Kick-off: ride-on powered suit for field technicians

Our service teams cover long distances in warehouses and production halls with heavy tool cases, and arrive tired. We want a powered lower-body suit that carries the technician and the tools. It rolls on wheels along the aisles and steps on its legs where wheels can't go. We will build ten a year for our own crews.

What it has to do:
- Carry a technician of up to 100 kg, plus 30 kg of tools hung as two loads of 15 kg, both rolling and stepping.
- Roll at 1 m/s on smooth, dry concrete. Expect grit and dust.
- Pass a doorway 800 mm wide in the clear while rolling.
- Step over or onto kerbs and sills up to 100 mm high.
- Change between rolling and stepping within 10 seconds, with the technician aboard and no tools.
- Stay standing by itself on a level floor, set for rolling, with the power off and nobody on it.
- Weigh no more than 43 kg ready to run, without technician and tools, because two people lift it into a van.

What it has to fit:
- The technician stands in size 43 safety boots, 306 x 114 mm, which stay with the machine.
- Power comes from the 21.6 V, 4.2 Ah slide-on tool batteries that every van carries. They are 78 x 56 x 128 mm and weigh about 0.75 kg each. Two may be used at once.
- An emergency stop to ISO 13850 must be within reach of a hand that is holding on.

Our own fitters will assemble and repair the suit. Any motor, wheel or battery must come off with hand tools.

Parts and assembly should stay under 60,000 euros a machine at ten a year. Processes and suppliers are open.

**Design reasoning**

**What one leg has to hold**

Rolling is the long duty and stepping the hard one. In a step, one leg holds up to 40 kg of machine and the 30 kg of tools, about 690 N. On wheels the waist and the tools rest on both legs, about 25 kg at each hip. The technician's 981 N should go straight to the floor and never through hip or knee.

**Standing on it, not wearing it**

A suit strapped along the limbs must line up with each wearer's joints, and it leaves him walking the aisles. Here the technician stands in boots on two platforms, holds two grips, and has the legs in front of and outside his own. The waist frame carries a 32 mm load bar on each side.

A stumble can put 800 N on one grip. Straight down, it bends the 22 x 3 mm arm with 185 N m at the clamp, or about 246 MPa, which is close to 6061's yield. Square to the line from clamp to grip it has a lever of 328 mm, and at about 349 MPa an arm of 6061 would stay bent. Both arms are therefore 25CrMo4 tube, bent first and then quenched and tempered to 700 MPa yield. That adds 0.7 kg.

Two wheels that balance would be lighter, but they fall over with the power off. Four wheels stand. The hip axis lies 339 mm ahead of the rear axle and 198 mm behind the front one, and the load bars hang 49 mm ahead of the hips, so the tools stay inside the 537 mm wheelbase.

**A front wheel that gets out of the way**

With the foot lifted 160 mm, a fixed front wheel would be only 83 mm up, and would catch a 100 mm kerb. A single hinge at the knee doesn't help. The rolling position puts the front axle 430 mm from the knee, and a hinge keeps that radius, so the wheel would either hang down beside the rear wheel or stick out in front. A four-bar linkage (crank 135, coupler 85, rocker 322, base 245 mm) pulls it in to 205 mm from the knee. The folded fender then clears the floor by about 130 mm, even with the rear wheel standing on it.

The crank turns 72° at 30°/s, which takes 2.4 s. Near the deployed end the wheel rises by 0.59 m per radian of the crank, so a front branch of 4 kg asks about 4 x 9.81 x 0.59 = 23 N m, and the drive is rated at 54 N m. A 10 mm solenoid bolt, 50 mm from the pin between coupler and rocker, then locks front branch and rocker together, so floor loads stay off the fold gears.

**The knee: a stock servo and a sector**

With the thigh 3° back, the rear axle lies 281 mm behind the knee. One leg then needs 690 N x 0.281 m = 194 N m with tools and 110 N m without. The strain-wave set that suits the hip peaks at 176 N m, and a larger one costs money and width. The knee turns only 110°, so a toothed sector is enough. A 400 W servo with a 35:1 gearhead drives it through a bevel pair (18:20) and a 17-tooth pinion on an 83-tooth pitch. The gearhead's 40 N m x 5.42 gives about 200 N m after losses. The drive is limited to 160 N m rated and 260 N m peak to spare the teeth. At peak the tooth force is 260 / 0.0623 = 4.2 kN, or about 510 MPa at the pinion's root over 18 mm of face. Pinion and sector are therefore 42CrMo4, hobbed and induction-hardened.

The thigh is a 7075 tube of 36 x 30 mm, turned to 34 mm at its ends. Less its bolt holes, the end section takes 260 N m at about 226 MPa, under half of yield. The stress peak at the holes' edges, and the fatigue life that it leaves, still have to be worked out.

**Three axes at the hip**

Pitch uses a frameless motor, a 160:1 strain-wave set and a crossed roller bearing, which fit between the waist and the thigh. It gives 84 N m rated and 176 N m peak. A swinging leg of 14 kg at 0.35 m needs 48 N m. Eight M6 screws hold each face of the output hub by friction: 8 x 14 kN x 0.15 x 15 mm = 252 N m.

Swivel turns each leg ±20° on a 25 mm steel spindle in two tapered roller bearings. Roll is set to the technician's stance and clamped. A roll drive on each leg would add mass and cost for a movement that rolling doesn't need.

**A foot beside its wheel**

A wheel under the boot would raise the technician by its own height. The 150 mm hub-motor wheel therefore stands outside the boot, 108 mm from the foot's middle, and the platform hangs on its axle. Without support on the inner side, 981 N x 0.108 m = 106 N m would twist the leg. A 70 mm roller stands 58 mm inside the foot's middle and 4 mm off the floor. Once tyre and leg give, it lands and can take up to 65 %, about 640 N of its 981 N rating. Toe plates leave 127 mm for the 114 mm boot. A force sensor under each foot plate tells the controller which foot is loaded.

The platform rocks freely by ±25°. A driven ankle would have to hold 690 N x 0.30 m = 207 N m, which means another knee drive in each leg. Mass and price rule that out, so the technician balances the machine in a step. If he can't, he falls with it: a lock at the pivot must hold those 207 N m, 48 N m of swinging leg and 14 N m for the tools' 49 mm lead, 269 N m in all, while one leg stands. Its mass is still to be worked out, and whether the short foot then keeps him up is to be tested.

**Ten machines a year**

No mould or casting pattern pays at this volume. Most of the leg structure is milled from 7075, with pockets and lattices to save mass. Most platform side plates are laser-cut 6061. Covers are sintered PA12 with walls of about 2 mm, filled and painted. Several pieces serve both sides: the rocker is tapped on both faces and the base plate on both edges, which halves the programs for them. Motors, gearheads, bevel gears and bearings come from catalogues.

Against grit, the knee's bearings have sheet-steel sealing rings, the pinion has a shaft seal and a shield, and printed guards close the open meshes.

**Batteries, stop and leads**

Two packs in series give 43.2 V and 181 Wh, and each slides onto the end of a waist arm. Brakes that slam shut at full speed could throw the technician. The red button on the right grip therefore starts a two-channel delay relay on the power board, which keeps motor bus and brake supply on for 1.2 s while the drives slow the wheels. From 1.12 m/s at 1 m/s² they need 1.12 s. The relay then opens the relay coils on both poles and cuts the 24 V brake supply, and ten spring-applied brakes close, at hip, knee, fold and both wheels of each leg. The brakes and one lock bolt draw 3.75 + 0.83 = 4.58 A from a 5 A converter, which must grow if the pivot locks take more than the 0.42 A left. The swivels have no brake.

The cable trunk hangs in a loop behind each hip, and the leads have slack behind the knee, because both joints swing far.

**Building and repairing it**

The hip drive is built into its outrigger first. Thigh, knee, rear branch, front branch and platform follow, then the leg's covers. The finished leg goes up into the waist by its spindle and is held by one slotted nut. Swivel motors, waist arms and shells come last. Gear motors are held by face screws. The rear wheel comes out once the outer fork, the platform's frame bar and the inner axle nut are off. The front wheel comes off with its two plates, once its motor, fender and cover are off and the eight crown screws are out.

**Check against the brief**

- Technician of 100 kg: to be tested. As he stands, the roller takes 640 of its 981 N and the foot sensor, with his weight at the back of the heel, 981 N x 0.161 m = 158 of its 200 N m; the platform frame needs a load test.
- Tools of 30 kg: on wheels the knee holds at most about 250 N x 114 mm = 28 N m, with all of the weight taken at the load bars; the loaded frame is still to be tested. Stepping: missed. The knee's 194 N m is above its rating, and the hip could be asked for 207 N m against a peak of 176. Tools are carried on the four wheels. The pivot locks should relieve both joints; until a loaded step is proven, a sprung sleeve over each load bar must work a switch wherever the tools hang, and keep a fold or a step from starting.
- 1 m/s: not shown. The drives give about 1.12 m/s at both wheel sizes, but if that is at the motors' 48 V, the packs' 43.2 V leave 1.01 m/s, and less as they drain. The speed on drained packs must be worked out, and a faster gearing chosen if it falls short.
- Grit and dust: to be tested, above all on the linkage's plain bushes, which have no seals.
- 800 mm doorway: met with the swivel at zero. The machine is 690 mm wide over the front wheels' gear caps with the roll at zero too. Legs clamped more than about 4° outward in roll would miss the doorway, so the roll slots end at 3° outward, at the cost of wide stances: 690 + 2 x 710 x sin 3° = 764 mm.
- 100 mm kerb: the geometry allows it, with 130 mm under the folded fender and 160 mm of foot lift at 48° of hip and 96° of knee. Balance is to be tested, without tools. The standing hip can then be asked for 40 x 9.81 x 0.30 = 118 N m, above its rated 84, so how long it may hold that must be settled first.
- Change in 10 s: to be tested; the swing itself takes 2.4 s.
- Standing alone with the power off: to be tested. The brakes hold the legs, and the hips lie between the axles.
- 43 kg: missed. The estimate is 49.9 kg with the steel arms, still to be weighed. At least 6.9 kg must come out, plus what the pivot locks weigh, first from the 2.5 kg knee servos if those locks do relieve them; until then the van needs a ramp.
- Boots and batteries: met. The 306 x 114 mm boots are screwed down between toe plates 127 mm apart, and two packs of 78 x 56 x 128 mm slide onto their shoes.
- ISO 13850: to be tested, above all a stop from full speed with the technician standing. The test must show that the wheels stand before the 1.2 s are over, and that he keeps his footing.
- Hand tools: missed at the hip, whose stator is bonded in, so the outrigger is changed with it. A ring under the strain-wave set could clamp it instead, but a stop that surely keeps the stator from turning has to be worked out first. Met for the gear motors, wheels and batteries.
- 60,000 euros: not costed; suppliers' quotes and assembly hours must show it before release. Catalogue drives, printed covers, shared pieces and the undriven ankle and roll serve it.

Other weak spots:
- Turning drags the front wheels sideways and needs the wheel drives' peak torque; how often they can give it without overheating is still to be calculated.
- The sole pads clear the floor by only 13 mm, so rough ground is out.
- Running time on 181 Wh is unproven, and needs a measured current.

The pivot locks, the load bars' sprung sleeves with their switches, a hip stator that comes out with hand tools, and the cut in mass are not in the model below yet. I won't release it before all of them are in.

design.py (build123d, millimetres) builds the pieces and their assembly, and ends with product, the parts list, where each made piece names the folder of its shop programs. Its other words: bodies: what moves as one, the first standing still; joins: how the copies of a body hold; cables: drawn only; order: each copy with the way it comes from, and how far; show: about six seconds of the product at work; yearly: how many are made in a year; spec: the ratings, loads, sizes and flows of such a product; tools: tool points with their payload; balances: it walks, flies, swims or balances. Part 1 of 5:

FILE: design.py
"""A ride-on powered lower-body suit with two forked legs, each ending in two wheels.

The left leg is drawn; the right one is its mirror image. A leg's links share one x, the distance from the middle
of the machine, and each has its own joint at y = z = 0 and hangs along -z. The waist's arms are drawn in BELT.
"""
import math
from collections import namedtuple
from contextlib import contextmanager
from functools import cache, partial

from build123d import *


# Skeleton
HIP_Z = 770  # roll and pitch axes above the floor
SWIVEL_X, ROLL_X = 45, 52
THIGH, SHANK, BRANCH = 370, 430, 295  # hip to knee, knee to rear axle, crank pin to front axle
CRANK, COUPLER, ROCKER, ROCKER_AT = 135, 85, 322, 245  # the four-bar that folds the front branch
COUPLER_ANGLE = -37  # from the front branch's own line
FOLDED, DEPLOYED = -147, -75  # crank to rear branch; deployed, coupler and rocker stand 25 degrees apart
CRANK_ELBOW = (9, -68)
FRONT_WHEEL_D, REAR_WHEEL_D, ROLLER_D = 130, 150, 70
SWIVEL_RANGE, ROLL_RANGE, ROCK_RANGE, HIP_RANGE, KNEE_RANGE = 20, (-3, 15), 25, (-80, 20), (0, 110)  # roll is negative outward, where a doorway limits it
ROCK_MIDDLE = 40  # lean of the rear branch at which the level platform is midway between its stops
FOLDING_HIP = -27  # while the front wheels swing, clear of the floor
TRAVEL = 90  # the usual length of a move in assembly
STANCE = {"left": (2, 3, 0, 5.4), "right": (5, -27, 28, 7)}  # swivel, hip pitch, lift of the rear wheel, dip of the toe

# Fasteners: pitch, clearance hole, counterbore, cap head, button head. Screws and nuts in metal are set with medium thread locker.
# On metal, cap screws (class 12.9) and countersunk ones (10.9) are tightened to 3, 6, 9, 14 and 15 kN from M3 to M8, and button heads (stainless A2-70) to half of that.
# Screws that bear on plastic are only nipped up, M3 to 0.25 kN and M4 to 0.5 kN; those of circuit boards, boots and the batteries' docks, on their metal sleeves, to 1 kN.
METRIC = {3: (0.5, 3.4, 6.5, 5.5, 5.7), 4: (0.7, 4.5, 8, 7, 7.6), 5: (0.8, 5.5, 9.5, 8.5, 9.5), 6: (1, 6.6, 11, 10, 10.5), 8: (1.25, 9, 15, 13, 14)}
WASHER = (4.3, 9, 0.8)  # under M4 heads on plastic
NUTS = {3: (5.5, 2.4), 4: (7, 3.2), 6: (10, 5.2), 8: (13, 6.8), 12: (18, 6), 16: (24, 14.8)}  # across flats, height
LEAD_IN, PLAY, PRESS, WALL, SKIN = 0.5, 0.04, 0.02, 2.5, 2  # chamfer of seats, clearance of a slip fit, interference of a press fit, printed bands and guards, printed shells
NIP = 0.1  # a split bearing ring stands so far out of its seat, and its presser bears on it
BEARINGS = {"6002": (15, 32, 9, 20.4), "6800": (10, 19, 5, 12.9), "688": (8, 16, 5, 10.6), "hip": (40, 65, 10, 51),
            "32005": (25, 47, 15, 35), "30201": (12, 32, 10.75, 21), "30202": (15, 35, 11.75, 24)}  # bore, outside, width, outside of the inner ring
TAPERED = {"32005": (15, 11.5), "30201": (10, 9), "30202": (11, 10)}  # widths of cone and cup
DRIVE_SIZE, DRIVE_HOLES = (56, 36, 14), 48  # servo drive module
CLIPS, CLIP_BAND, CLIP_LEGS = {18: 17, 10: 14.5}, 2.8, 2  # P-clips: bundle, and from there to the screw

# Waist
BELT_Z, BELT_TILT = 1020, 14
CROSS_X, CROSS_Y, CROSS_Z = 100, (-36, 68), (932, 944)
NOSE_PLATE_Y, NOSE_PLATE_TOP = (-31, -23), 1088
MOTOR_PLATE_T = 6.35
NOSE_FACE, SEAM, DOCK, DOCK_END = -72, 60, 422, 452  # stations along the arms
NOSE_ROWS = [(NOSE_FACE, 143, 12, 26.5, 26.5), (-45, 145, 2, 24, 29), (-15, 154, -26, 17, 38), (20, 169, -82, 10, 42), (SEAM, 188, -125, 6, 42)]  # station, half width, bottom, radii
SHELL_TOP, SHELL_OUT, SHELL_IN = 66, 298, 214
SHELL_PLAN = [(0, SEAM), (188, SEAM), (226, 108, 200), (SHELL_OUT, 212, 130), (SHELL_OUT, DOCK), (SHELL_IN, DOCK), (SHELL_IN, 225, 110), (95, 108, 110), (0, 108)]
SHELL_EDGE = [(-69, -200), (SEAM, -71), (105, -67, 40), (140, -51, 30), (182, -51, 22), (216, -97, 26), (DOCK + 1, -99)]  # lower edge of the outer wall
LAMP_X, LAMP_UP, LAMP_HOLE, POWER_LAMP_AT, POWER_LAMP_D = 117, 39, 22, (-90, 1010), 8
CAMERA, CAMERA_Z = (175, 32, 30), 1062
BAR_D, BAR_BORE, BAR_Y, BAR_Z, BAR_RISE, BAR_END = 32, 22, -49, 975, 8, 213
SOCKET_D, SOCKET_SPAN, BAR_END_BORE = 44, (4, 92), 27
FAIRING_Z, FAIRING_HALF, FAIRING_FRONT = (CROSS_Z[1] + 1, 1018), 72, -47  # the blend between the sockets
SPAR_AT, SPAR_TILT, SPAR_SIZE, SPAR_ENDS, SPAR_BENDS = (16, 942), 3.5, (14, 30), (-38, 244), (64, 180)  # from the cross plate to each arm
POST_Y, POST_SIZE, SPAR_ROWS = (-12, 44), (12, 16, 12), (937, 950)  # posts on the cross plate take the upper row of each spar's screws
RAIL_T, RAIL_X, RAIL_Y, RAIL_Z = 4.76, 240, (226, 446), (-56, 22)  # carries the boards and the battery
RAIL_OUT, RAIL_WINDOWS, RAIL_WINDOW_D = RAIL_X + RAIL_T, [(358, -17), (402, -17)], 36
ARM_D, ARM_WALL, ARM_X, ARM_LOW, ARM_BEND, ARM_RADIUS, ARM_ANGLE, ARM_REACH, ARM_END = 22, 3, 266, -74, 150, 55, 40, 265, 272
CLAMP_SPAN, CLAMP_OUT, CLAMP_SLIT, STRAP_X = (228, ARM_END), 291, 3.5, 284
CLAMP_AT, CLAMP_TAB = (250, -32), 258  # the middle of its screws and dowels, and the outer face of the tab that takes them
GRIP_SOCKET, GRIP_WALL, BUTTON_AT = 70, 3, (-12, 84)  # depth of the arm in the grip; the plastic under its bolts; the button on its head
BOARD_AT, BOARD_SIZE, BOARD_HOLES, BOARD_T, STANDOFF = (348, -17), (130, 70), (120, 60), 1.6, 8  # power board
POWER_SOCKETS = {"packs": (57, -4), "left bus": (-57, -4), "right bus": (-46, -4), "chopper": (-27, -3), "logic": (-18, -4), "lamps": (-7, -4), "control": (8, -4), "stop": (21, -4),
                 "brakes": (36, -4), "power": (54, -17)}  # on that board
PACK, BUS_VOLTS = (78, 56, 128), 43.2
PACK_X, SHOE_T, DOCK_SLEEVE = (SHELL_IN + SHELL_OUT) / 2, 9, 6  # the length of the steel sleeves round the dock's screws
DOCK_FLOOR, POWER_BUTTON_AT = -99, (244, 436)  # the button under the left dock

# Swivel and hip
SWIVEL_Z, SWIVEL_D, SWIVEL_FLANGE_D = (888, 936), 52, 74
SPINDLE_FOOT, SPINDLE_TOP, UPPER_CONE_Z = (881, 887), 943.5, 918
TRUNNION_Z, TRUNNION_D, CLEVIS_TOP, CLEVIS_X = 70, 55, (100, 116), (22, 32, 93, 103)
CHEEK_Y, ROLL_PIN_D, ROLL_SLOT_R = (29, 38), 20, 26
LUG_HALF = CHEEK_Y[0] - PLAY / 2
BRAKE_X, BRAKE_L, STATOR_X, SPLINE_X, HIP_BEARING_X, THIGH_IN = 118, 32, 134, 163, 188, 205  # hip pitch drive
CUP_X, SPLINE_D, SPLINE_PCD, CUP_PCD, HIP_CASE_D = SPLINE_X + 21.8, 85, 75, 30, 92  # size 25 strain-wave set
HUB_END, HEAD_WEB, READER_X = 207, 7, 199.5  # the output hub ends in the thigh head; the output encoder
STATOR_D, STATOR_L, ROTOR_BORE = 69, 10, 40
ROTOR_SHIM, ROTOR_PLAY = 0.5, 0.1  # the rotor's small bearing floats in its seat, over a shim that is chosen to leave this end play
ENCODER_D, ENCODER_PCD, ENCODER_SOCKET, LEAD_HOLE, LEAD_X = 56, 48, (-12, 0), 7, 130  # encoder board, and the way for the motor's leads
COWL_ROWS = [(68, 44, -56, 42, 4), (92, 44.5, -52, 44, 4), (116, 47.5, -49, 48, 3.2), (140, 50.5, -50, 53, 2.2), (164, 51, -50.5, 61, 2), (188, 52, -50, 68, 2), (212, 52, -49, 71, 2), (236, 50, -46, 72, 2)]  # x, half width, bottom, top, fullness
COWL_RIDGES = [((84, -28), (200, 62), 8), ((104, -62), (212, 8), 8), ((72, 8), (140, 70), 5)]  # x and angle from the front at each end, height

# Thigh
TUBE_X, TUBE_D, TUBE_BORE, TUBE_SEAT, TUBE_Z = 228, 36, 30, 34, (-27, -252)
HEAD_OUT, HEAD_LOW, YOKE_TOP, SOCKET_HALF = 251, -62, -218, 22
TIE_Z = -166
SERVO_X, SERVO, SERVO_TOP = 288, 60, 30
MODULE, PINION_TEETH, SECTOR_TEETH, BACKLASH = 1.5, 17, 83, 0.1
PINION_Z = -THIGH + MODULE * (PINION_TEETH + SECTOR_TEETH) / 2
Bevels = namedtuple("Bevels", "module teeth back bore key face front room")  # pairs are of pinion and wheel; back and front are measured from the apex
BEVELS = Bevels(1.5, (16, 32), (38, 26), (8, 15), (2, 5), 8, 10, 52)  # front wheel
KNEE_BEVELS = Bevels(2.5, (18, 20), (38, 38), (14, 15), (5, 5), 11, 17, 55)
FOLD_BEVELS = BEVELS._replace(bore=(8, 12), key=(2, "4 x 14"))  # its wheel lies against a shoulder of the fold pinion
MOTOR_SEAT, SERVO_PILOT, SERVO_PCD = 42, 50, 70  # from the apex to a gearhead's flange; the 60 mm servo flange
BOSS_X, GEAR_X, ARM_PLATE_X = (190, 207.5), (208, 226), (227.5, 245.5)
SHIM, PINION_SEAL, SHIELD_L = 1, (24, 32, 4), 3  # shim rings; the seal in the boss; the ring that closes the pinion's other bearing
NIP_GUARD_ANGLE = 32  # how far each guard follows the sector from the pinion
COVER_X, COVER_FRONT, BOX_OUT, BOX_REAR = (202, 324), -41, 338, 78
LEG_BOARD_X, LEG_BOARD_AT, LEG_BOARD, LEG_BOARD_HOLES = 331.5, (26, -122), (96, 60), (86, 50)
LEG_SOCKETS = {"trunk": (38, -12), "knee": (36, -3), "rear branch": (36, 5), "front branch": (36, 13)}  # on that board, behind the motor
LOCK_SOCKET = (35, 23)  # beside them, for the lock bolt and its switch
LEG_EDGE_SOCKETS = {"sensor": -30, "trunk": -12.5, "knee": 2, "rear branch": 16.5, "front branch": 31}  # along its open edge, for plugs that lie flat

# Knee and rear branch
FLOOR_X, BEAM_X, PLATE_OUT, BEAM_HALF, BEAM_Z = (203, 208), (250, 272), 256, 19, (-104, -348)
RIB_TOP, BEAM_POCKET = -71, 16
KNEE_SHAFT_D, KNEE_NECK_D, CRANK_SEAT_D = 25, 15, 20
KNEE_EYE_D, KNEE_SPACER, KNEE_SEAL_T = 60, 3, 0.3  # the yoke's eye, the gap between its two bearings, and the sheet of their sealing rings
SECTOR_MIDDLE, SECTOR_HALF = 13 * 360 / SECTOR_TEETH, 15.5 * 360 / SECTOR_TEETH
FOLD_GEAR_X, FOLD_MODULE, FOLD_TEETH, FOLD_HALF = (257.5, 268.5), 1.25, 62, 8  # the fold gear is a sector with so many teeth on each side of its middle one
FOLD_MOTOR_X, FOLD_NECK_D, FOLD_PILOT = 227, 24, 28
EYE_COVER, EYE_PCD, GUARD_CAP = (31, 46, 3.04), 38.5, (20, 4)  # rings round the rocker's pins: bore, outside, thickness; bright caps in the fold guard
LINK_FACE, LINK_X, LINK_PIN_D, CRANK_CAP_X = 274, (275, 297), 15, (298.6, 304)
FORK_IN, FORK_OUT, FORK_TOP, FORK_HALF = (228, 236), (297, 307), -305, 20
REAR_WHEEL_X, AXLE_D, SLEEVE_D, ROCK_STOP_R, ROCK_STOP_D = (239, 283), 12, 20, 30, 10

# Front branch
CARRIER_X, CROWN_X, CROWN_Z, CROWN_HALF = (256, 272), (219, 263), (-194, -225), 20
FRONT_WHEEL_X, FRONT_RIM_D, FORK_PLATE_T, WHEEL_MOTOR_X = (221, 261), 100, 10.5, 319
LOCK_AT, LOCK_D, LOCK_STROKE, LOCK_SIZE = (-3, -83), 10, 10, (25, 36)  # the bolt that locks the deployed front branch to the rocker
FENDER_CLEAR = 18  # above the floor, in wheeled mode
FRONT_COVER_X = (192, 264)
FRONT_COVER_ROWS = [(26, 224, -16, 244, -32), (-10, 204, -26, 238, -63), (-55, 193, -48, 230, -90), (-110, 192, -69, 228, -96), (-160, 192, -78, 224, -95), (-196, 194, -70, 222, -86),
                    (-228, 200, -59, 221, -78), (-264, 208, -53, 221, -74)]  # z, place and end of the inner flat, start and place of the front
FRONT_COVER_RIDGES = [((268, -31, 22), (197, -32, -50), 36), ((280, -97, -153), (196, -70, -143), 38)]  # ends and thickness
FRONT_COVER_AT = [(-17, -72), (-5, -125), (-40, -181)]

# Platform
SIDE_T, PIVOT_PLATE_T, FOOT_X, TOE_X, TOE_Z = 3.42, 6.35, 153, (86, 220), (-16, 28)  # side plates; the outer heel plate; middle of the foot; outer faces of the toe plates; the toe guard
BASE_Z, SENSOR_AT, SENSOR_SIZE, FOOT_PLATE_T = (-52, -44), (FOOT_X, -35), (72, 16), 16  # sensor and foot plate
TREAD_T, FOOT_RAIL, FOOT_LIFT, OVERLOAD_GAP = 3, (17, 23), 2, 3  # the foot plate is a tread on two rails, which stand clear of the stops
SOLE_Z = BASE_Z[1] + SENSOR_SIZE[1] + FOOT_PLATE_T
SKID_Z, ROLLER_RISE = -60, 4  # the tyre carries the platform; the roller stands that much higher, and lands only as tyre and leg give under the rider
ROLLER_AT, ROLLER_X = (32, (ROLLER_D - REAR_WHEEL_D) / 2 + ROLLER_RISE), (88, 102)
SOLE_PAD_Y, SOLE_PAD = (-125, 108), (90, 32, 10)  # rubber under the ball and the heel: 13 mm clear of the floor on wheels, on it at 5.4 degrees of tilt in a step
RIB_T, BUMPER_Y, TOE_POST = 12, -83, (20, -19)  # ribs under the foot plate; length and top of the toe rib's post, which stays under the sole
HEEL_BAR_AT, HEEL_BAR_D, GUARD_Z, FRAME_BAR_X, FRAME_BAR_Y, TAIL_Y = [(178, 36), (180, -2)], 10, (-20, 10), (287.7, 296.8), (-64, 135), 104
BOOT_ROWS = [(-180, 24, 22), (-172, 38, 35), (-150, 50, 45), (-110, 56, 55), (-66, 56, 76), (-25, 50, 102), (15, 45, 120), (55, 44, 120), (95, 43, 116), (116, 33, 108), (126, 16, 96)]  # y, half width, height
BOOT_STRAPS = [("Toe strap", -98, 59), ("Middle strap", -58, 80), ("Instep strap", -22, 104)]  # y and height of the crown


# ---------------------------------------------------------------- sketches and features
def polar(radius, angle, u=0, v=0):
    return u + radius * math.cos(math.radians(angle)), v + radius * math.sin(math.radians(angle))


def ring_of(count, pcd, first=0, u=0, v=0):
    return [polar(pcd / 2, first + 360 * k / count, u, v) for k in range(count)]


def corners_of(width, height, u=0, v=0):
    return [(u + a * width / 2, v + b * height / 2) for a in (-1, 1) for b in (-1, 1)]


def joined(spans):
    """A face from spans (start, middle, end), each an arc or a point, with straight lines between them."""
    edges = []
    for (start, middle, end), (onward, _, _) in zip(spans, spans[1:] + spans[:1]):
        if (end - start).length > 1e-6:
            edges.append(Edge.make_three_point_arc(start, middle, end))
        if (onward - end).length > 1e-6:
            edges.append(Edge.make_line(end, onward))
    return Face(Wire(edges))


def outline(*corners):
    """A polygon through corners (u, v) or (u, v, radius)."""
    points, spans = [Vector(c[:2]) for c in corners], []
    for k, corner in enumerate(corners):
        here, radius = points[k], corner[2] if len(corner) > 2 else 0
        back, onward = (points[k - 1] - here).normalized(), (points[(k + 1) % len(points)] - here).normalized()
        half = math.acos(max(-1, min(1, back.dot(onward)))) / 2
        reach = radius / math.tan(half)
        middle = here + (back + onward).normalized() * (radius / math.sin(half) - radius) if radius else here
        spans.append((here + back * reach, middle, here + onward * reach))
    return joined(spans)


def belt(*wheels):
    """The outline of a belt that runs anticlockwise round circles (u, v, radius); a negative radius bends it inward."""
    normals = []
    for (u0, v0, r0), (u1, v1, r1) in zip(wheels, wheels[1:] + wheels[:1]):
        normals.append(math.degrees(math.atan2(v1 - v0, u1 - u0) - math.acos((r0 - r1) / math.hypot(u1 - u0, v1 - v0))))
    spans = []
    for k, (u, v, r) in enumerate(wheels):
        first, last = normals[k - 1], normals[k]
        sweep = (last - first) % 360 if r >= 0 else -((first - last) % 360)
        spans.append(tuple(Vector(polar(r, first + sweep * f, u, v)) for f in (0, 0.5, 1)))
    return joined(spans)


def rect(u0, v0, u1, v1, radius=0):
    return outline((u0, v0, radius), (u1, v0, radius), (u1, v1, radius), (u0, v1, radius))


def disc(d, u=0, v=0):
    return Face(Wire.make_circle(d / 2, Plane((u, v, 0))))


def discs(d, points):
    return [disc(d, *p) for p in points]


def slot(start, end, width):
    return belt((*start, width / 2), (*end, width / 2))


def arc_slot(radius, first, last, width, u=0, v=0):
    def span(*points):
        return tuple(Vector(p) for p in points)

    def on(offset, angle):
        return polar(radius + offset, angle, u, v)

    half, middle = width / 2, (first + last) / 2
    return joined([span(on(half, first), on(half, middle), on(half, last)), span(on(half, last), polar(half, last + 90, *on(0, last)), on(-half, last)),
                   span(on(-half, last), on(-half, middle), on(-half, first)), span(on(-half, first), polar(half, first - 90, *on(0, first)), on(half, first))])


def inset(corners, wall):
    """The corners of an anticlockwise polygon, moved inward by wall."""
    moved = []
    for k, (u, v, *radius) in enumerate(corners):
        here = Vector(u, v)
        a, b = (here - Vector(corners[k - 1][:2])).normalized(), (Vector(corners[(k + 1) % len(corners)][:2]) - here).normalized()
        point = here + Vector(-a.Y - b.Y, a.X + b.X) * (wall / (1 + a.dot(b)))
        moved.append((point.X, point.Y, *(max(r - math.copysign(wall, a.cross(b).Z), 0.5) for r in radius)))
    return moved


def oval(u0, u1, v0, v1, fullness):
    """A closed curve in that box: fullness 2 is an ellipse, 4 nearly a rectangle."""
    def bulge(t):
        return math.copysign(abs(t) ** (2 / fullness), t)

    points = [Vector((u0 + u1 + (u1 - u0) * bulge(c)) / 2, (v0 + v1 + (v1 - v0) * bulge(s)) / 2) for c, s in ring_of(24, 2, -82.5)]
    return Face(Wire([Edge.make_spline(points, periodic=True)]))


WAYS = {"+X": Vector(1, 0, 0), "-X": Vector(-1, 0, 0), "+Y": Vector(0, 1, 0), "-Y": Vector(0, -1, 0), "+Z": Vector(0, 0, 1), "-Z": Vector(0, 0, -1)}


def across(axis, at):
    """The sketch plane across an axis: u, v are y, z across X; x, z across Y; x, y across Z."""
    return {"X": Plane.YZ.offset(at), "Y": Plane.XZ.offset(-at), "Z": Plane.XY.offset(at)}[axis]


def facing(way, at, u=0, v=0, turn=0):
    """A place on that sketch plane whose z points along way; its x is up, or along X if way is upright."""
    origin = across(way[1], at).from_local_coords((u, v, 0))
    return Plane(origin, x_dir=(1, 0, 0) if way[1] == "Z" else (0, 0, 1), z_dir=WAYS[way]).location * Rot(0, 0, turn)


def pad(sketch, axis, start, end, mode=Mode.ADD, on=Location()):
    faces = [on * across(axis, min(start, end)).location * face for face in (sketch if isinstance(sketch, list) else [sketch])]
    extrude(faces, abs(end - start), dir=turned_by(on, WAYS["+" + axis]), mode=mode)


def pocket(sketch, axis, start, end, on=Location()):
    pad(sketch, axis, start, end, Mode.SUBTRACT, on)


def trim_to(sketch, axis, start=-1000, end=1000):
    pad(sketch, axis, start, end, Mode.INTERSECT)


def lofted(axis, sections, mode=Mode.ADD, ruled=False):
    add(Solid.make_loft([across(axis, at) * face.outer_wire() for at, face in sections], ruled), mode=mode)


def section_of(profile):
    """The half section of a round piece from points (diameter, z) or (diameter, z, chamfer)."""
    points, found = [Vector(p[0] / 2, p[1]) for p in profile], []
    for k, p in enumerate(profile):
        beside = (points[k - 1], points[(k + 1) % len(points)]) if len(p) > 2 else ()
        found += [points[k] + (q - points[k]).normalized() * p[2] for q in beside] or [points[k]]
    return Plane.XZ * Face(Wire.make_polygon(found))


def turned(*profile, mode=Mode.ADD):
    revolve(section_of(profile), Axis.Z, mode=mode)


def round_tool(*profile):
    return Solid.revolve(section_of(profile), 360, Axis.Z)


def seat(d, axis, at, mouth, floor, through=False):
    """A bore with a lead-in at its mouth, and at its far end too if it goes through."""
    depth, wide = abs(floor - mouth), d + 2 * LEAD_IN
    far = [(d, LEAD_IN - depth), (wide, -depth)] if through else [(d, -depth)]
    place = facing(("+" if mouth > floor else "-") + axis, mouth, *at)
    add(place * round_tool((0, 0), (wide, 0), (d, -LEAD_IN), *far, (0, -depth)), mode=Mode.SUBTRACT)


def swell(start, end, d):
    """A spindle-shaped rib from start to end, d thick at its middle."""
    start, end = Vector(start), Vector(end)
    length = (end - start).length
    side = Wire([Edge.make_three_point_arc((0, 0, 0), (d / 2, 0, length / 2), (0, 0, length)), Edge.make_line((0, 0, length), (0, 0, 0))])
    add(Plane(start, z_dir=end - start) * Solid.revolve(Face(side), 360, Axis.Z))


def keyway(width, reach, start, end):
    """DIN 6885 keyway in a hub, on the +x side of its bore."""
    pocket(rect(0, -width / 2, reach, width / 2), "Z", start, end)


def key_seat(d, key, middle):
    """DIN 6885 seat for a round-ended key on the +x side of a shaft."""
    width, length, sunk, _ = key
    pocket(slot((0, middle - (length - width) / 2), (0, middle + (length - width) / 2), width), "X", d / 2 - sunk, d / 2 + 1)


def turned_by(place, way):
    return (place * Pos(way)).position - place.position


def point_in(place, point):
    return (place * Pos(point)).position


def involute(module, teeth, tooth):
    """Half the angle of a 20 degree tooth, in radians, at that radius."""
    def roll(radius):
        angle = math.acos(min(1, module * teeth / 2 * math.cos(math.radians(20)) / radius))
        return math.tan(angle) - angle

    return (math.pi * module / 2 - BACKLASH) / (module * teeth) + roll(module * teeth / 2) - roll(tooth)


def tooth_gaps(teeth, first=0, last=None, module=MODULE):
    """The gaps of a spur gear that has a tooth on +x."""
    pitch = module * teeth / 2
    root, tip = pitch - 1.25 * module, pitch + module + 0.2
    base = max(root, pitch * math.cos(math.radians(20)))

    def flank(radius, side):
        return Vector(polar(radius, side * math.degrees(math.pi / teeth - involute(module, teeth, radius))))

    middle = (base + tip) / 2
    spans = [(flank(base, -1), flank(middle, -1), flank(tip, -1)), (flank(tip, 1), flank(middle, 1), flank(base, 1))]
    gap = joined(spans + ([(flank(root, 1),) * 3, (flank(root, -1),) * 3] if base > root + 0.05 else []))
    return [gap.rotate(Axis.Z, (k + 0.5) * 360 / teeth) for k in range(first, teeth if last is None else last)]


class Screws:
    """A set of like screws: their heads, or their washers, bear at `at`, their shanks point along way, and their thread begins after grip."""

    HEADS = {"cap": "ISO4762", "button": "ISO7380", "flat": "ISO10642"}

    def __init__(self, d, length, way, at, points, grip, head="cap", on=Location(), washer=False):
        self.washer = WASHER[2] * washer
        self.d, self.length, self.grip, self.head = d, length, grip + self.washer, head
        self.name = f"{head.capitalize()} screw M{d}x{length}"
        self.places = [on * facing({"+": "-", "-": "+"}[way[0]] + way[1], at, *p) * Pos(0, 0, self.washer) for p in points]

    def cut(self, profile, piece):
        tool = round_tool(*profile)
        add([piece.inverse() * place * tool for place in self.places], mode=Mode.SUBTRACT)

    def clear(self, sunk=0, piece=Location(), past=0, close=False):
        """Clearance holes, counterbored by sunk, and run on past the grip; close ones locate the piece on the shanks."""
        _, hole, wide = METRIC[self.d][:3]
        hole, wide = self.d + 0.1 if close else hole, WASHER[1] + 0.6 if self.washer else wide
        if self.head == "flat":
            top = [(2.24 * self.d, 0), (hole, (hole - 2.24 * self.d) / 2)]
        else:
            top = [(wide, sunk), (wide, -self.washer), (hole, -self.washer)] if sunk else [(hole, 0)]
        self.cut([(0, top[0][1]), *top, (hole, -self.grip - past), (0, -self.grip - past)], piece)

    def tap(self, through=0, piece=Location()):
        """Tapped holes: through that thickness, or blind, with the core drilled on past the thread."""
        pitch = METRIC[self.d][0]
        core, end = round(self.d - pitch + 0.01, 1), -self.length - 2 * pitch
        floor = [(self.d, -self.grip - through), (0, -self.grip - through)] if through else [(self.d, end), (core, end), (core, end - 2 * pitch), (0, end - 2 * pitch - 0.3 * core)]
        self.cut([(0, -self.grip), (self.d, -self.grip), *floor], piece)

    def socket(self, piece=Location()):
        """The tapped holes of a bought unit."""
        self.cut([(0, -self.grip), (self.d, -self.grip), (self.d, -self.length - 1.5), (0, -self.length - 1.5)], piece)

    def nest(self, piece=Location()):
        """Holes for M3 heat-set inserts."""
        end = -max(self.length + 0.7, self.grip + 4.5)
        self.cut([(0, -self.grip), (4, -self.grip), (4, end), (0, end)], piece)

    def threads(self, piece=Location()):
        return [{"male": False, "d": self.d, "pitch": METRIC[self.d][0], "from": point_in(piece.inverse() * place, (0, 0, -self.grip)),
                 "to": point_in(piece.inverse() * place, (0, 0, -self.length - 1.5))} for place in self.places]


class Dowels:
    """A set of like dowel pins, m6 in holes reamed H7, which begin at `at` and run along way."""

    def __init__(self, d, length, way, at, points, on=Location()):
        self.d, self.length, self.way, self.points, self.on = d, length, way, points, on
        self.name, self.places = f"Dowel {d}x{length}", [on * facing(way, at, *p) for p in points]

    def ream(self, mouth, floor, through=True, piece=Location()):
        """Holes with a lead-in; in blind ones the drill goes on past the reamer."""
        d, depth = self.d, abs(floor - mouth)
        end = [(d, -depth), (0, -depth)] if through else [(d, -depth), (d - 0.3, -depth), (d - 0.3, -depth - 1.5), (0, -depth - 1.5 - 0.3 * (d - 0.3))]
        tool = round_tool((0, 0), (d + 2 * LEAD_IN, 0), (d, -LEAD_IN), *end)
        add([piece.inverse() * self.on * facing(("+" if mouth > floor else "-") + self.way[1], mouth, *p) * tool for p in self.points], mode=Mode.SUBTRACT)


# ---------------------------------------------------------------- places and screw sets
BELT = Pos(0, 0, BELT_Z) * Rot(-BELT_TILT, 0, 0)
ON_SWIVEL = Pos(SWIVEL_X, 0, 0)
BAR = Pos(0, BAR_Y, BAR_Z) * Rot(0, -BAR_RISE, 0)  # +X runs along the left load bar
ARM_TIP = point_in(BELT, (ARM_X, *polar(ARM_REACH, 180 - ARM_ANGLE, ARM_BEND, ARM_LOW)))
GRIP = Pos(ARM_TIP)
ALONG_ARM = Rot(90 - ARM_ANGLE - BELT_TILT, 0, 0)  # in GRIP: +Z runs up the arm
COUPLER_AT = polar(COUPLER, COUPLER_ANGLE - 90)
FOLD_PINION_AT = (0, -FOLD_MODULE * (PINION_TEETH + FOLD_TEETH) / 2)
ON_FOLD_MOTOR = Pos(FOLD_MOTOR_X, *FOLD_PINION_AT) * Rot(0, 180, 0)  # the bevels' apex; +Z runs down the motor
ON_X = facing("+X", 0)  # a round piece on a link's joint axis: its z is the link's x
ON_Y = facing("+Y", 0, ROLL_X, 0)
ON_SERVO = Pos(SERVO_X, 0, PINION_Z)
ON_WHEEL_MOTOR = Pos(WHEEL_MOTOR_X, 0, -BRANCH)
SECTOR = facing("+X", 0, turn=-SECTOR_MIDDLE)
FOLD_GEAR_TURN = 180 - (FOLDED + DEPLOYED) / 2  # against the crank: its middle tooth meshes at half the fold
ON_FOLD_GEAR = facing("+X", 0, turn=FOLD_GEAR_TURN)
KEYS = {2: (2, 8, 1.2, 1), 3: (3, 10, 1.8, 1.4), 4: (4, 10, 2.5, 1.8), "4 x 14": (4, 14, 2.5, 1.8), 5: (5, 12, 3, 2.3), "5 x 18": (5, 18, 3, 2.3)}  # width, length, depth in the shaft and in the hub
MOTOR_PLATE_Z = CROSS_Z[1] + MOTOR_PLATE_T
SPAR, SPAR_IN = Pos(0, *SPAR_AT) * Rot(-SPAR_TILT, 0, 0), RAIL_X - SPAR_SIZE[0]
SLANT = math.degrees(math.atan2(SPAR_IN - CROSS_X, SPAR_BENDS[1] - SPAR_BENDS[0]))


def about_x(angle, y=0, z=0):
    return Pos(0, y, z) * Rot(angle, 0, 0)


def heading(start, end):
    return math.degrees(math.atan2(end[1] - start[1], end[0] - start[0]))


def four_bar(crank):
    """The frames of the front branch and the rocker in the rear branch's, for that angle of the crank."""
    pin, pivot = polar(CRANK, crank - 90), (0, -ROCKER_AT)
    span = math.dist(pin, pivot)
    coupler = heading(pin, pivot) - math.degrees(math.acos((COUPLER**2 + span**2 - ROCKER**2) / (2 * COUPLER * span)))
    return about_x(coupler + 90 - COUPLER_ANGLE, *pin), about_x(heading(pivot, polar(COUPLER, coupler, *pin)) - 90, *pivot)


def both(points):
    return [(side * u, v) for side in (1, -1) for u, v in points]


def drive_screws(place):
    return Screws(3, 8, "-Z", 3, [(-DRIVE_HOLES / 2, 0), (DRIVE_HOLES / 2, 0)], 3, on=place)


# Waist
SWIVEL_SCREWS = Screws(5, 14, "-Z", CROSS_Z[1] - 5.5, ring_of(4, SWIVEL_FLANGE_D - 10, 45, SWIVEL_X), 6.5)
MOTOR_PLATE_SCREWS = Screws(4, 16, "-Z", MOTOR_PLATE_Z, [(0, -12), (0, 12), *both([(77, 0)])], MOTOR_PLATE_T)
SWIVEL_MOTOR_SCREWS = Screws(4, 12, "+Z", CROSS_Z[1], both(ring_of(4, 35, 45, SWIVEL_X)), MOTOR_PLATE_T, "flat")
NOSE_PLATE_SCREWS = Screws(4, 20, "+Z", CROSS_Z[0], [(x, sum(NOSE_PLATE_Y) / 2) for x in (-88, -76, -9, 9, 76, 88)], 12)
CAMERA_SCREWS = Screws(4, 12, "-Y", NOSE_PLATE_Y[1], both([(18, CAMERA_Z)]), 8)
NOSE_SCREWS = Screws(3, 10, "-Z", NOSE_PLATE_TOP + 3.5, both([(74, sum(NOSE_PLATE_Y) / 2)]), 3.5, "button")
BAR_SCREWS = Screws(5, 12, "-Y", NOSE_PLATE_Y[1] - 5.5 - BAR_Y, [(24, 0), (74, 0)], 4.5, on=BAR)
SPAR_SCREWS = [Screws(6, 25, "-X", CROSS_X + SPAR_SIZE[0], [(y, z) for y in POST_Y], SPAR_SIZE[0]) for z in SPAR_ROWS]
FAIRING_SCREWS = Screws(3, 10, "+Y", NOSE_PLATE_Y[0] - 4, [(0, 951), (0, 1006)], 4, "button")
# Two dowels take the handhold's moment from the clamp to the spar: 7 kN each when the rider throws 800 N on the grip. The screws only hold the faces together.
CLAMP_DOWELS = Dowels(8, 24, "+X", SPAR_IN + 5, ring_of(2, 30, 0, *CLAMP_AT), BELT)
CLAMP_SCREWS = Screws(6, 30, "+X", SPAR_IN, ring_of(2, 16, 90, *CLAMP_AT), RAIL_OUT - SPAR_IN, on=BELT)
WAIST_CLIP_AT = (SWIVEL_X, sum(CROSS_Z) / 2)
WAIST_CLIP_SCREW = Screws(6, 12, "-Y", CROSS_Y[1] + 2 * CLIP_LEGS, [WAIST_CLIP_AT], 2 * CLIP_LEGS, "button")
ARM_SCREWS = Screws(5, 30, "+Z", ARM_LOW - 15, [(ARM_X - 16, y) for y in (235, 250, 265)], 15 + CLAMP_SLIT / 2, on=BELT)  # beside the tube, across the slit
STRAP_SCREW = Screws(5, 10, "-X", STRAP_X + 3, [(250, -101)], 3, "button", BELT)
GRIP_SCREWS = Screws(4, 35, "-Y", ARM_D / 2 + GRIP_WALL, [(0, -46), (0, -20)], ARM_D + 2 * GRIP_WALL, "button", ALONG_ARM, washer=True)  # right through the tube, into trapped nuts
BOARD_SCREWS = Screws(3, 14, "-X", RAIL_OUT + STANDOFF + BOARD_T, corners_of(*BOARD_HOLES, *BOARD_AT), STANDOFF + BOARD_T, on=BELT)
CONTROLLER, RESISTOR = BELT * facing("-X", RAIL_X, 306, -17), BELT * facing("-X", RAIL_X, 368, 12, 90)  # the left rail has the brake chopper in the controller's place
DOCK_SCREWS = Screws(4, 12, "-X", RAIL_OUT + DOCK_SLEEVE, [(436, -42), (436, 6)], DOCK_SLEEVE, "button", BELT, washer=True)
SHOE_SCREWS = Screws(4, 10, "+Y", DOCK_END - 3, corners_of(54, 58, PACK_X, -47), 3, "button", BELT, washer=True)
SHELL_CLAMP_SCREW = Screws(3, 12, "-X", SHELL_OUT, [(250, ARM_LOW)], SHELL_OUT - CLAMP_OUT, "button", BELT)
SHELL_DOCK_SCREWS = Screws(3, 8, "-X", SHELL_OUT, [(410, -86), (410, -14)], SKIN, "button", BELT)
SHELL_NOSE_SCREW = Screws(3, 8, "-Z", SHELL_TOP, [(140, SEAM + 9)], SKIN, "button", BELT)
SWIVEL_DRIVES = [Pos(side * SWIVEL_X, 48, CROSS_Z[1]) for side in (1, -1)]

# Hip
SPINDLE_SCREWS = Screws(4, 16, "-Z", SPINDLE_FOOT[1] - HIP_Z, ring_of(8, 41, 22.5, SWIVEL_X), 6, "flat")
TRUNNION_SCREWS = Screws(5, 16, "+X", CLEVIS_X[0] + 5, ring_of(6, 42, 30, 0, TRUNNION_Z), 5)
TRUNNION_DOWELS = Dowels(5, 20, "+X", CLEVIS_X[0], ring_of(2, 42, 0, 0, TRUNNION_Z))
TRUNNION_PIVOT = Screws(8, 25, "-X", CLEVIS_X[3], [(0, TRUNNION_Z)], 10, "flat")
ROLL_WASHER_T = 1.6
ROLL_SCREWS = [Screws(8, 20, way, side * (CHEEK_Y[1] + ROLL_WASHER_T), [(ROLL_X, -ROLL_SLOT_R)], CHEEK_Y[1] + ROLL_WASHER_T - LUG_HALF, "button") for way, side in (("+Y", -1), ("-Y", 1))]
BRAKE_SCREWS = Screws(3, 40, "+X", BRAKE_X - BRAKE_L - BOARD_T, ring_of(3, ENCODER_PCD, 90), BRAKE_L + BOARD_T)
SPLINE_SCREWS = Screws(4, 55, "-X", 200, ring_of(12, SPLINE_PCD, 15), 200 - SPLINE_X + 10)
# 8 x M6 is the gear set's own fixing: each of the hub's faces grips 250 N m by friction, against a peak of 176
CUP_SCREWS = Screws(6, 16, "+X", CUP_X - 8.3, ring_of(8, CUP_PCD), 8.3)
OUTPUT_SCREWS = Screws(6, 16, "-X", HUB_END + HEAD_WEB, ring_of(8, CUP_PCD), HEAD_WEB)
OUTPUT_DOWELS = Dowels(5, 12, "-X", HUB_END + 5, ring_of(2, 15))
COWL_SCREWS = [Screws(3, 10, way, y, [(102, -12)], 4, "button") for way, y in (("+Y", -42), ("-Y", 42))]
COWL_RIM_AT = (SPLINE_X - 17, 0)
COWL_RIM_SCREWS = [Screws(3, 10, way, side * (HIP_CASE_D / 2 + 3), [COWL_RIM_AT], 3, "button") for way, side in (("+Y", -1), ("-Y", 1))]

# Thigh
TUBE_BOLT_Z, DRIVE_PLATE_Y = (-45, -235), SOCKET_HALF + 3.04
TUBE_BOLTS = Screws(6, 55, "+Y", -SOCKET_HALF, [(TUBE_X, z) for z in TUBE_BOLT_Z], SOCKET_HALF + DRIVE_PLATE_Y + CLIP_LEGS)
BEVEL_BOX_SCREWS = Screws(4, 20, "+X", ARM_PLATE_X[0] + 4.5, both([(27.5, -262), (27.5, -278)]), 13.5)
SERVO_SCREWS = Screws(5, 16, "-Z", PINION_Z + MOTOR_SEAT + 8, ring_of(4, SERVO_PCD, 45, SERVO_X), 8)
NIP_GUARD_X = (GEAR_X[0] + 0.5, GEAR_X[1] + 1)
NIP_GUARD_SCREW = Screws(3, 8, "-Y", SOCKET_HALF + WALL, [(sum(NIP_GUARD_X) / 2, PINION_Z + 28)], WALL, "button")
TO_FRONT_GUARD = Pos(sum(NIP_GUARD_X), 0, 0) * Rot(0, 0, 180)
KNEE_CAP_SCREWS = [Screws(3, 8, way, y, [(276, -260)], 3.5, "button") for way, y in (("+Y", -36.5), ("-Y", 36.5))]
COVER_SCREW_Y, COVER_SCREW_Z = (-17, 17), (-56, -226)
COVER_SCREWS = Screws(3, 10, "+X", COVER_X[0], [(y, z) for y in COVER_SCREW_Y for z in COVER_SCREW_Z], 3, "button")
LEG_BOARD_SCREWS = Screws(3, 6, "+X", LEG_BOARD_X - BOARD_T, corners_of(*LEG_BOARD_HOLES, *LEG_BOARD_AT), BOARD_T, "button")
LEG_BOARD_BOLT = Screws(3, 12, "-X", BOX_OUT, [LEG_BOARD_AT], BOX_OUT - LEG_BOARD_X + BOARD_T, "button")
KNEE_DRIVE = facing("+Y", DRIVE_PLATE_Y, TUBE_X, -130)
PINION_END_SCREW = Screws(5, 16, "+X", BOSS_X[0], [(0, 0)], 5.3, "flat")

# Knee and rear branch
KNEE_SHAFT_SCREWS = Screws(4, 16, "+X", FLOOR_X[0] - 4, ring_of(6, 37, 90 - SECTOR_MIDDLE), 9, "button")
SECTOR_SCREWS = Screws(5, 12, "+X", FLOOR_X[0], [polar(43, 90 - SECTOR_MIDDLE + a) for a in (-51, -17, 17, 51)], 5, "flat")
SECTOR_DOWELS = Dowels(6, 12, "+X", FLOOR_X[0], [polar(43, 90 - SECTOR_MIDDLE + a) for a in (-34, 34)])
BRANCH_SCREWS = Screws(5, 16, "-X", PLATE_OUT, [(-47, 30), (-64, 10), (-59, -26), (-44, -42), (29, -85), (47, -82)], 6)
FOLD_MOUNT_SCREWS = Screws(4, 14, "-X", PLATE_OUT, both([(17, -62)]), 6, "flat")
FOLD_MOTOR_SCREWS = Screws(3, 10, "-Z", MOTOR_SEAT + 4, ring_of(4, 42, 45), 4, on=ON_FOLD_MOTOR)
FOLD_END_SCREW = Screws(5, 12, "+X", FOLD_MOTOR_X - FOLD_BEVELS.back[1] - 3.04, [(0, 0)], 3.5, "button")
GUARD_AT = [(-59, -9), (29, -57), (-30, -37)]  # the first two have caps
GUARD_SCREWS = Screws(3, 20, "-X", LINK_FACE - 3, GUARD_AT, LINK_FACE - 3 - PLATE_OUT, "button")
EYE_SCREWS = Screws(3, 8, "-X", LINK_X[1] + EYE_COVER[2], [p for z in (0, ROCKER) for p in ring_of(4, EYE_PCD, 45, 0, z)], EYE_COVER[2], "flat")
CRANK_CAP_SCREW = Screws(8, 25, "-X", CRANK_CAP_X[1], [(0, 0)], CRANK_CAP_X[1] - CRANK_CAP_X[0] + 0.5, "flat")  # it clamps all that sits on the knee shaft
FORK_SCREWS = Screws(6, 55, "-X", 292, corners_of(20, 22, 0, -327), 42)
FORK_DOWELS = Dowels(5, 50, "-X", 286, [(0, -312), (0, -342)])  # through both forks and the branch
BRANCH_DRIVES = [facing("+Y", BEAM_HALF, BEAM_X[0] + 4, z) for z in (-146, -202)]
BRANCH_CLIP_AT = (258, -ROCKER_AT)
BRANCH_CLIP_SCREW = Screws(6, 10, "-Y", BEAM_HALF + CLIP_LEGS, [BRANCH_CLIP_AT], CLIP_LEGS, "button")


def pin_screw(at):
    return Screws(8, 45, "-X", 301, [at], 35, "button")


# Front branch
CROWN_SCREWS = [Screws(5, 16, way, x, corners_of(22, 16, 0, -210), 5) for way, x in (("+X", CROWN_X[0] - 5), ("-X", CROWN_X[1] + 5))]
CASE_SCREWS = Screws(4, 45, "-X", 310, both([(24, 22 - BRANCH)]), 310 - CROWN_X[1] - FORK_PLATE_T)
WHEEL_MOTOR_SCREWS = Screws(4, 12, "-Z", MOTOR_SEAT + 5 - BRANCH, ring_of(4, 48, 45, WHEEL_MOTOR_X), 5)
GEAR_CAP_SCREWS = [Screws(3, 8, way, y, [(286, 34 - BRANCH)], 3, "button") for way, y in (("+Y", -33), ("-Y", 33))]
FENDER_SCREWS = Screws(4, 12, "+Y", -CROWN_HALF - 4, [(231, -210), (251, -210)], 4, "button", washer=True)
FRONT_COVER_SCREWS = Screws(3, 12, "+X", CARRIER_X[0] - 5, FRONT_COVER_AT, 5, "button")
LOCK_SCREWS = Screws(3, 10, "+X", CARRIER_X[0] - 3, [(LOCK_AT[0], LOCK_AT[1] + along) for along in (-17, 17)], 3)
LOCK_EYE = tuple(point_in(four_bar(DEPLOYED)[1].inverse() * four_bar(DEPLOYED)[0], (0, *LOCK_AT)))[1:]  # on the rocker
FRONT_DRIVE = facing("-X", CARRIER_X[0], -33, -135)

# Platform
TOE_IN = (TOE_X[0] + SIDE_T, TOE_X[1] - SIDE_T)
HEEL_X = (TOE_X[0] - SIDE_T, TOE_X[1] + PIVOT_PLATE_T)
RIB_Z = (BASE_Z[1], SOLE_Z - FOOT_PLATE_T + FOOT_LIFT - OVERLOAD_GAP)  # the foot plate lands on the heel rib and the toe pads only at about twice the rider's weight


def side_screws(d, lengths, points, faces, seats):
    """Screws from both sides of the platform, whose heads lie on faces and whose threads begin at seats."""
    return [Screws(d, length, way, x, points, abs(x - seat), "button") for length, way, x, seat in zip(lengths, ("+X", "-X"), faces, seats)]


TOE_GUARD_SCREWS = side_screws(4, (12, 12), [(-178, -6), (-178, 18)], TOE_X, TOE_IN)
SKID_SCREWS = side_screws(4, (12, 12), [(y, (BASE_Z[0] + SKID_Z) / 2) for y in (-112, -74)], TOE_X, TOE_IN)
BASE_TOE_SCREWS = side_screws(4, (12, 12), [(-152, sum(BASE_Z) / 2)], TOE_X, TOE_IN)
TOE_RIB_ROWS = (RIB_Z[0] + 6, TOE_POST[1] - 7)
TOE_RIB_SCREWS = [Screws(6, 16, "+X", TOE_X[0], [(BUMPER_Y, TOE_RIB_ROWS[0])], SIDE_T, "button"),
                  Screws(6, 20, "-X", HEEL_X[1], [(BUMPER_Y, z) for z in TOE_RIB_ROWS], SIDE_T + PIVOT_PLATE_T, "button")]
BASE_HEEL_SCREWS = side_screws(4, (12, 12), [(y, sum(BASE_Z) / 2) for y in (-13, 84, 116)], HEEL_X, TOE_X)
HEEL_RIB_SCREWS = side_screws(5, (12, 12), [(TAIL_Y, sum(RIB_Z) / 2)], HEEL_X, TOE_X)
LAP_SCREWS = side_screws(4, (8, 10), [(-35, -14), (-35, -34)], HEEL_X, TOE_X)
HEEL_BAR_SCREWS = side_screws(5, (12, 12), HEEL_BAR_AT, HEEL_X, TOE_X)
SENSOR_SCREWS = Screws(4, 12, "+Z", BASE_Z[0] + 4.2, ring_of(4, 60, 45, *SENSOR_AT), 3.8)

FOOT_PLATE_SCREWS = Screws(4, 12, "-Z", SOLE_Z - FOOT_PLATE_T + 6, ring_of(6, 34, 0, *SENSOR_AT), 6)
BOOT_AT = [(FOOT_X - 32, -93), (FOOT_X + 32, -93), (FOOT_X, 70)]
BOOT_SCREWS = Screws(5, 10, "+Z", SOLE_Z - TREAD_T, BOOT_AT, TREAD_T, "button")
PAD_SCREWS = Screws(4, 16, "-Z", BASE_Z[1] + 8, [(FOOT_X + side * sum(FOOT_RAIL) / 2, -171) for side in (-1, 1)], 8, "button")
ROLLER_BOLT = Screws(8, 30, "+X", HEEL_X[0], [ROLLER_AT], ROLLER_X[1] + 1 - HEEL_X[0], "button")
GUARD_ROWS = (GUARD_Z[0] + 7, GUARD_Z[1] - 7)
BUMPER_SCREWS = Screws(6, 20, "+X", TOE_IN[1], [(BUMPER_Y, z) for z in GUARD_ROWS], SIDE_T + PIVOT_PLATE_T, "button")
FRAME_BAR_SCREWS = Screws(4, 12, "+Y", FRAME_BAR_Y[0] - 6, [(sum(FRAME_BAR_X) / 2, z) for z in GUARD_ROWS], 6, "button")
TAIL_SCREWS = [Screws(6, 25, "+X", TOE_X[1] - RIB_T, [(TAIL_Y, z) for z in GUARD_ROWS], RIB_T + PIVOT_PLATE_T, "button"),
               Screws(4, 16, "-X", FRAME_BAR_X[1], [(TAIL_Y, z) for z in GUARD_ROWS], FRAME_BAR_X[1] - FRAME_BAR_X[0], "button")]
ROCK_STOP_AT = polar(ROCK_STOP_R, 90 + ROCK_MIDDLE)


# ---------------------------------------------------------------- the list of pieces
PIECES, MAKERS, MIRRORS = {}, {}, {}
AL7075, AL6061, AL5052, STEEL, STAINLESS = "aluminium 7075-T6", "aluminium 6061-T6", "aluminium 5052-H32", "alloy steel 42CrMo4", "stainless steel 303"
BRIGHT, BLACK, GREY, DARK = "aluminium", "#1c1d1f paint", "#c3c4c4 paint", "#1a1a1c plastic"


def midway(start, end):
    return Plane.YZ.offset((start + end) / 2)


def listed(name, entry, alike):
    """alike: the piece's plane of symmetry, by which it serves on the right side too; None for a left-hand piece."""
    def enter(make):
        PIECES[name], MAKERS[name], MIRRORS[name] = entry, cache(make), alike
        return MAKERS[name]

    return enter


def made(name, material, finish, alike=Plane.XZ, **more):
    return listed(name, {"folder": name.lower().replace(" ", "_"), "material": material, "finish": finish, **more}, alike)


def bought(name, sold_as, material=None, finish=None, grams=None, alike=Plane.XZ, **more):
    given = {"material": material, "finish": finish, "grams": grams}
    return listed(name, {"bought": sold_as, **{key: value for key, value in given.items() if value}, **more}, alike)


def right_hand(left_name):
    """The mirror image of a left-hand piece, as a piece of its own."""
    name = left_name.replace("Left", "Right")
    entry = PIECES[left_name] | ({"folder": name.lower().replace(" ", "_")} if "folder" in PIECES[left_name] else {})
    return listed(name, entry, None)(lambda: mirror(MAKERS[left_name](), Plane.YZ))


def thread(d, pitch, start, end, male=False):
    return {"male": male, "d": d, "pitch": pitch, "from": [0, 0, start], "to": [0, 0, end]}


# ---------------------------------------------------------------- standard parts
SCREW_GRADES = {"cap": ("alloy steel, class 12.9", "zinc steel"), "flat": ("alloy steel, class 10.9", "zinc steel"), "button": (None, "stainless steel")}


def hexagon(across_flats):
    return outline(*ring_of(6, across_flats / math.cos(math.pi / 6)))


def screw(screws):
    """Lists the screw of a set as a piece, and gives its name."""
    d, length, head = screws.d, screws.length, screws.head
    cap, button = METRIC[d][3:]

    def make():
        top, key = {"cap": (d, 0.8 * d), "button": (0.55 * d, 0.64 * d), "flat": (0, 0.64 * d)}[head]
        crown = {"cap": [(d, 0), (cap, 0), (cap, d, 0.1 * d)], "button": [(d, 0), (button, 0), (button, 0.08 * d), (0.82 * button, 0.33 * d), (0.48 * button, top)],
                 "flat": [(d, -0.62 * d), (2.24 * d, 0)]}[head]
        with BuildPart() as part:
            turned((0, -length), (d, -length, 0.12 * d), *crown, (0, top))
            pocket(hexagon(key), "Z", top, top - (0.55 if head == "cap" else 0.36) * d)
        return part.part

    if screws.name not in PIECES:
        bought(screws.name, f"{Screws.HEADS[head]} M{d}x{length}", *SCREW_GRADES[head])(make)
    return screws.name


def dowel(dowels):
    """Lists the pin of a set as a piece, and gives its name."""
    def make():
        with BuildPart() as part:
            turned((0, 0), (dowels.d, 0, 0.4), (dowels.d, dowels.length, 0.4), (0, dowels.length))
        return part.part

    if dowels.name not in PIECES:
        bought(dowels.name, f"ISO2338 {dowels.d}x{dowels.length}", finish="steel")(make)
    return dowels.name


def nut(name, sold_as, d):
    @bought(name, sold_as, finish="stainless steel")
    def make():
        with BuildPart() as part:
            pad(hexagon(NUTS[d][0]), "Z", 0, NUTS[d][1])
            pocket(disc(d), "Z", 0, NUTS[d][1])
        return part.part


def sleeve(name, sold_as, bore, outside, length, flange=None, **entry):
    """A bought ring from z = 0 up; a flange (diameter, thickness) lies under z = 0."""
    @bought(name, sold_as, **entry)
    def make():
        foot = [(bore, -flange[1]), (flange[0], -flange[1]), (flange[0], 0)] if flange else [(bore, 0)]
        with BuildPart() as part:
            turned(*foot, (outside, 0), (outside, length, min(0.3, (outside - bore) / 6, length / 4)), (bore, length))
        return part.part


def bearing(name, size, sold_as=None, grams=(None, None)):
    bore, outside, width, middle = BEARINGS[size]
    steel = {"material": "bearing steel"} if sold_as else {}
    sleeve(f"{name} inner ring", sold_as or f"BEARING {size}", bore, middle, width, grams=grams[0], **steel)
    sleeve(f"{name} outer ring", sold_as or f"BEARING {size}", middle + 0.2, outside, width, grams=grams[1], **steel)


def tapered_bearing(size, rating, grams, shield=False):
    """The cone's back face lies at z = 0, the cup's at the bearing's whole width. The rollers are drawn as one with the cone"""
    (bore, outside, width, rib), (cone, cup) = BEARINGS[size], TAPERED[size]
    sold_as = f"tapered roller bearing {size}, {bore} x {outside} x {width}, {'with grease shield, ' * shield}{rating} kN static"
    front, wide, narrow = width - cup, outside - 4, rib + 3

    @bought(f"Bearing {size} inner ring", sold_as, "bearing steel", grams=grams[0])
    def make_cone():
        lip = [(rib, 1), (outside - 3, front - 0.8), (outside - 3, front - 0.2), (wide - 0.2, front - 0.2)] if shield else []
        with BuildPart() as part:
            turned((bore, 0, 0.7), (rib, 0), *lip, (wide - 0.2, front), (narrow - 0.2 + (wide - narrow) * (width - cone + 1) / cup, cone - 1), (rib - 4, cone - 1), (rib - 4, cone), (bore, cone))
        return part.part

    @bought(f"Bearing {size} outer ring", sold_as, "bearing steel", grams=grams[1])
    def make_cup():
        with BuildPart() as part:
            turned((wide, front), (outside, front), (outside, width, 0.5), (narrow, width))
        return part.part


def parallel_key(size):
    width, length = KEYS[size][:2]

    @bought(f"Key {size} mm", f"round-ended key {width} x {width} x {length} to DIN 6885", "steel C45", "steel")
    def make():
        with BuildPart() as part:
            pad(slot((0, (width - length) / 2), (0, (length - width) / 2), width), "X", 0, width)
        return part.part


def p_clip(bundle):
    reach, outside = CLIPS[bundle], bundle + 2 * CLIP_BAND

    @bought(f"Cable clip {bundle}", f"rubber-lined steel cable clamp for {bundle} mm and an M6 screw, DIN 3016", "steel", "#2a2b2d paint", {18: 15, 10: 10}[bundle])
    def make():  # band and lining are drawn as one
        with BuildPart() as part:
            pad(outline((-7.5, -7.5, 6), (reach, -7.5), (reach, 7.5), (-7.5, 7.5, 6)), "Z", 0, CLIP_LEGS)
            pad(disc(outside - 0.2, reach, outside / 2), "Y", -7.5, 7.5)
            pocket(disc(bundle, reach, outside / 2), "Y", -7.5, 7.5)
            pocket(disc(6.4), "Z", 0, CLIP_LEGS)
        return part.part


for size in ("6002", "6800", "688"):
    bearing(f"Bearing {size}", size)
tapered_bearing("32005", 32.5, (72, 38), shield=True)
tapered_bearing("30201", 10, (22, 18))
tapered_bearing("30202", 14.6, (30, 23))
bearing("Hip bearing", "hip", "crossed roller bearing 40 x 65 x 10, split outer ring, sealed, 10.6 kN", (65, 95))
for size in (2, 4, "4 x 14", 5, "5 x 18"):
    parallel_key(size)
for size in CLIPS:
    p_clip(size)
nut("Nut M3", "ISO4032 M3", 3)
nut("Nut M4", "ISO4032 M4", 4)
nut("Nut M6", "ISO4032 M6", 6)
nut("Nut M8", "ISO4032 M8", 8)
nut("Axle nut", "ISO4035 M12", 12)
nut("Roll nut", "ISO4032 M16x1.5", 16)
sleeve("Washer M4", "ISO7089 M4", *WASHER)
sleeve("Washer M8", "ISO7089 M8", 8.4, 16, ROLL_WASHER_T)
sleeve("Washer M16", "ISO7089 M16", 17, 30, 3)
BUSH = {"material": "steel, lined with bronze and PTFE", "finish": "grey steel"}
sleeve("Roll bush", "PTFE-lined bush, bore 20, outside 23, 25 long", ROLL_PIN_D, 23, 25, grams=19, **BUSH)
sleeve("Link bush", "flanged PTFE-lined bush, bore 15, outside 17, 9 long", LINK_PIN_D, 17, 8, (23, 1), grams=5, **BUSH)
sleeve("Crank bush", "flanged PTFE-lined bush, bore 20, outside 23, 11.5 long", CRANK_SEAT_D, 23, 10, (30, 1.5), grams=13, **BUSH)
sleeve("Board spacer", "spacer sleeve 3.2 x 6 x 8, aluminium", 3.2, 6, STANDOFF, material="aluminium", finish=BRIGHT, grams=0.44)
sleeve("Dock sleeve", "knurled compression limiter 4.3 x 6 x 6, steel, heat-set", 4.3, 6, DOCK_SLEEVE, material="steel", finish="zinc steel", grams=0.65)
for name, bore, outside, thick, grams in (("Rotor shim", 16, 18.9, ROTOR_SHIM, 0.3), ("Pinion shim", 12.1, 18, SHIM, 1.1), ("Knee shim", 25.1, 35, round(SHIM - KNEE_SEAL_T, 2), 2.6)):
    sleeve(name, f"shim ring {bore:.0f} x {outside:.0f} x {thick}, chosen from a set in steps of 0.02", bore, outside, thick, material="steel", finish="steel", grams=grams)
sleeve("Pinion seal", "rotary shaft seal 24 x 32 x 4, NBR", *PINION_SEAL, material="rubber NBR", finish="black rubber", grams=3)
sleeve("Swivel nut", "self-locking slotted nut KMK 5, M25 x 1.5", 25, 38, 9, material="steel", finish="steel", grams=30, threads=[thread(25, 1.5, 0, 9)])
sleeve("Encoder magnet", "diametral ring magnet 6 x 2 x 2.5", 2, 6, 2.5, material="neodymium", finish="nickel", grams=0.5)
ABSOLUTE = "absolute magnetic ring encoder 47 x 59, 18 bit, 5 V"
sleeve("Hip encoder ring", ABSOLUTE, 47, 53, 4, material="steel", finish="blackened steel", grams=12)
sleeve("Hip encoder reader", ABSOLUTE, 54, 59, 4, material="FR4", finish="green plastic", grams=4)


@bought("Insert", "INSERT M3x4")
def make_insert():
    with BuildPart() as part:
        turned((3, -4), (4, -4), (4, 0), (3, 0))
    return part.part


@bought("Set screw", "ISO4026 M4x5")
def make_set_screw():
    with BuildPart() as part:
        turned((0, -5), (4, -5, 0.48), (4, 0), (0, 0))
        pocket(hexagon(2), "Z", 0, -2)
    return part.part
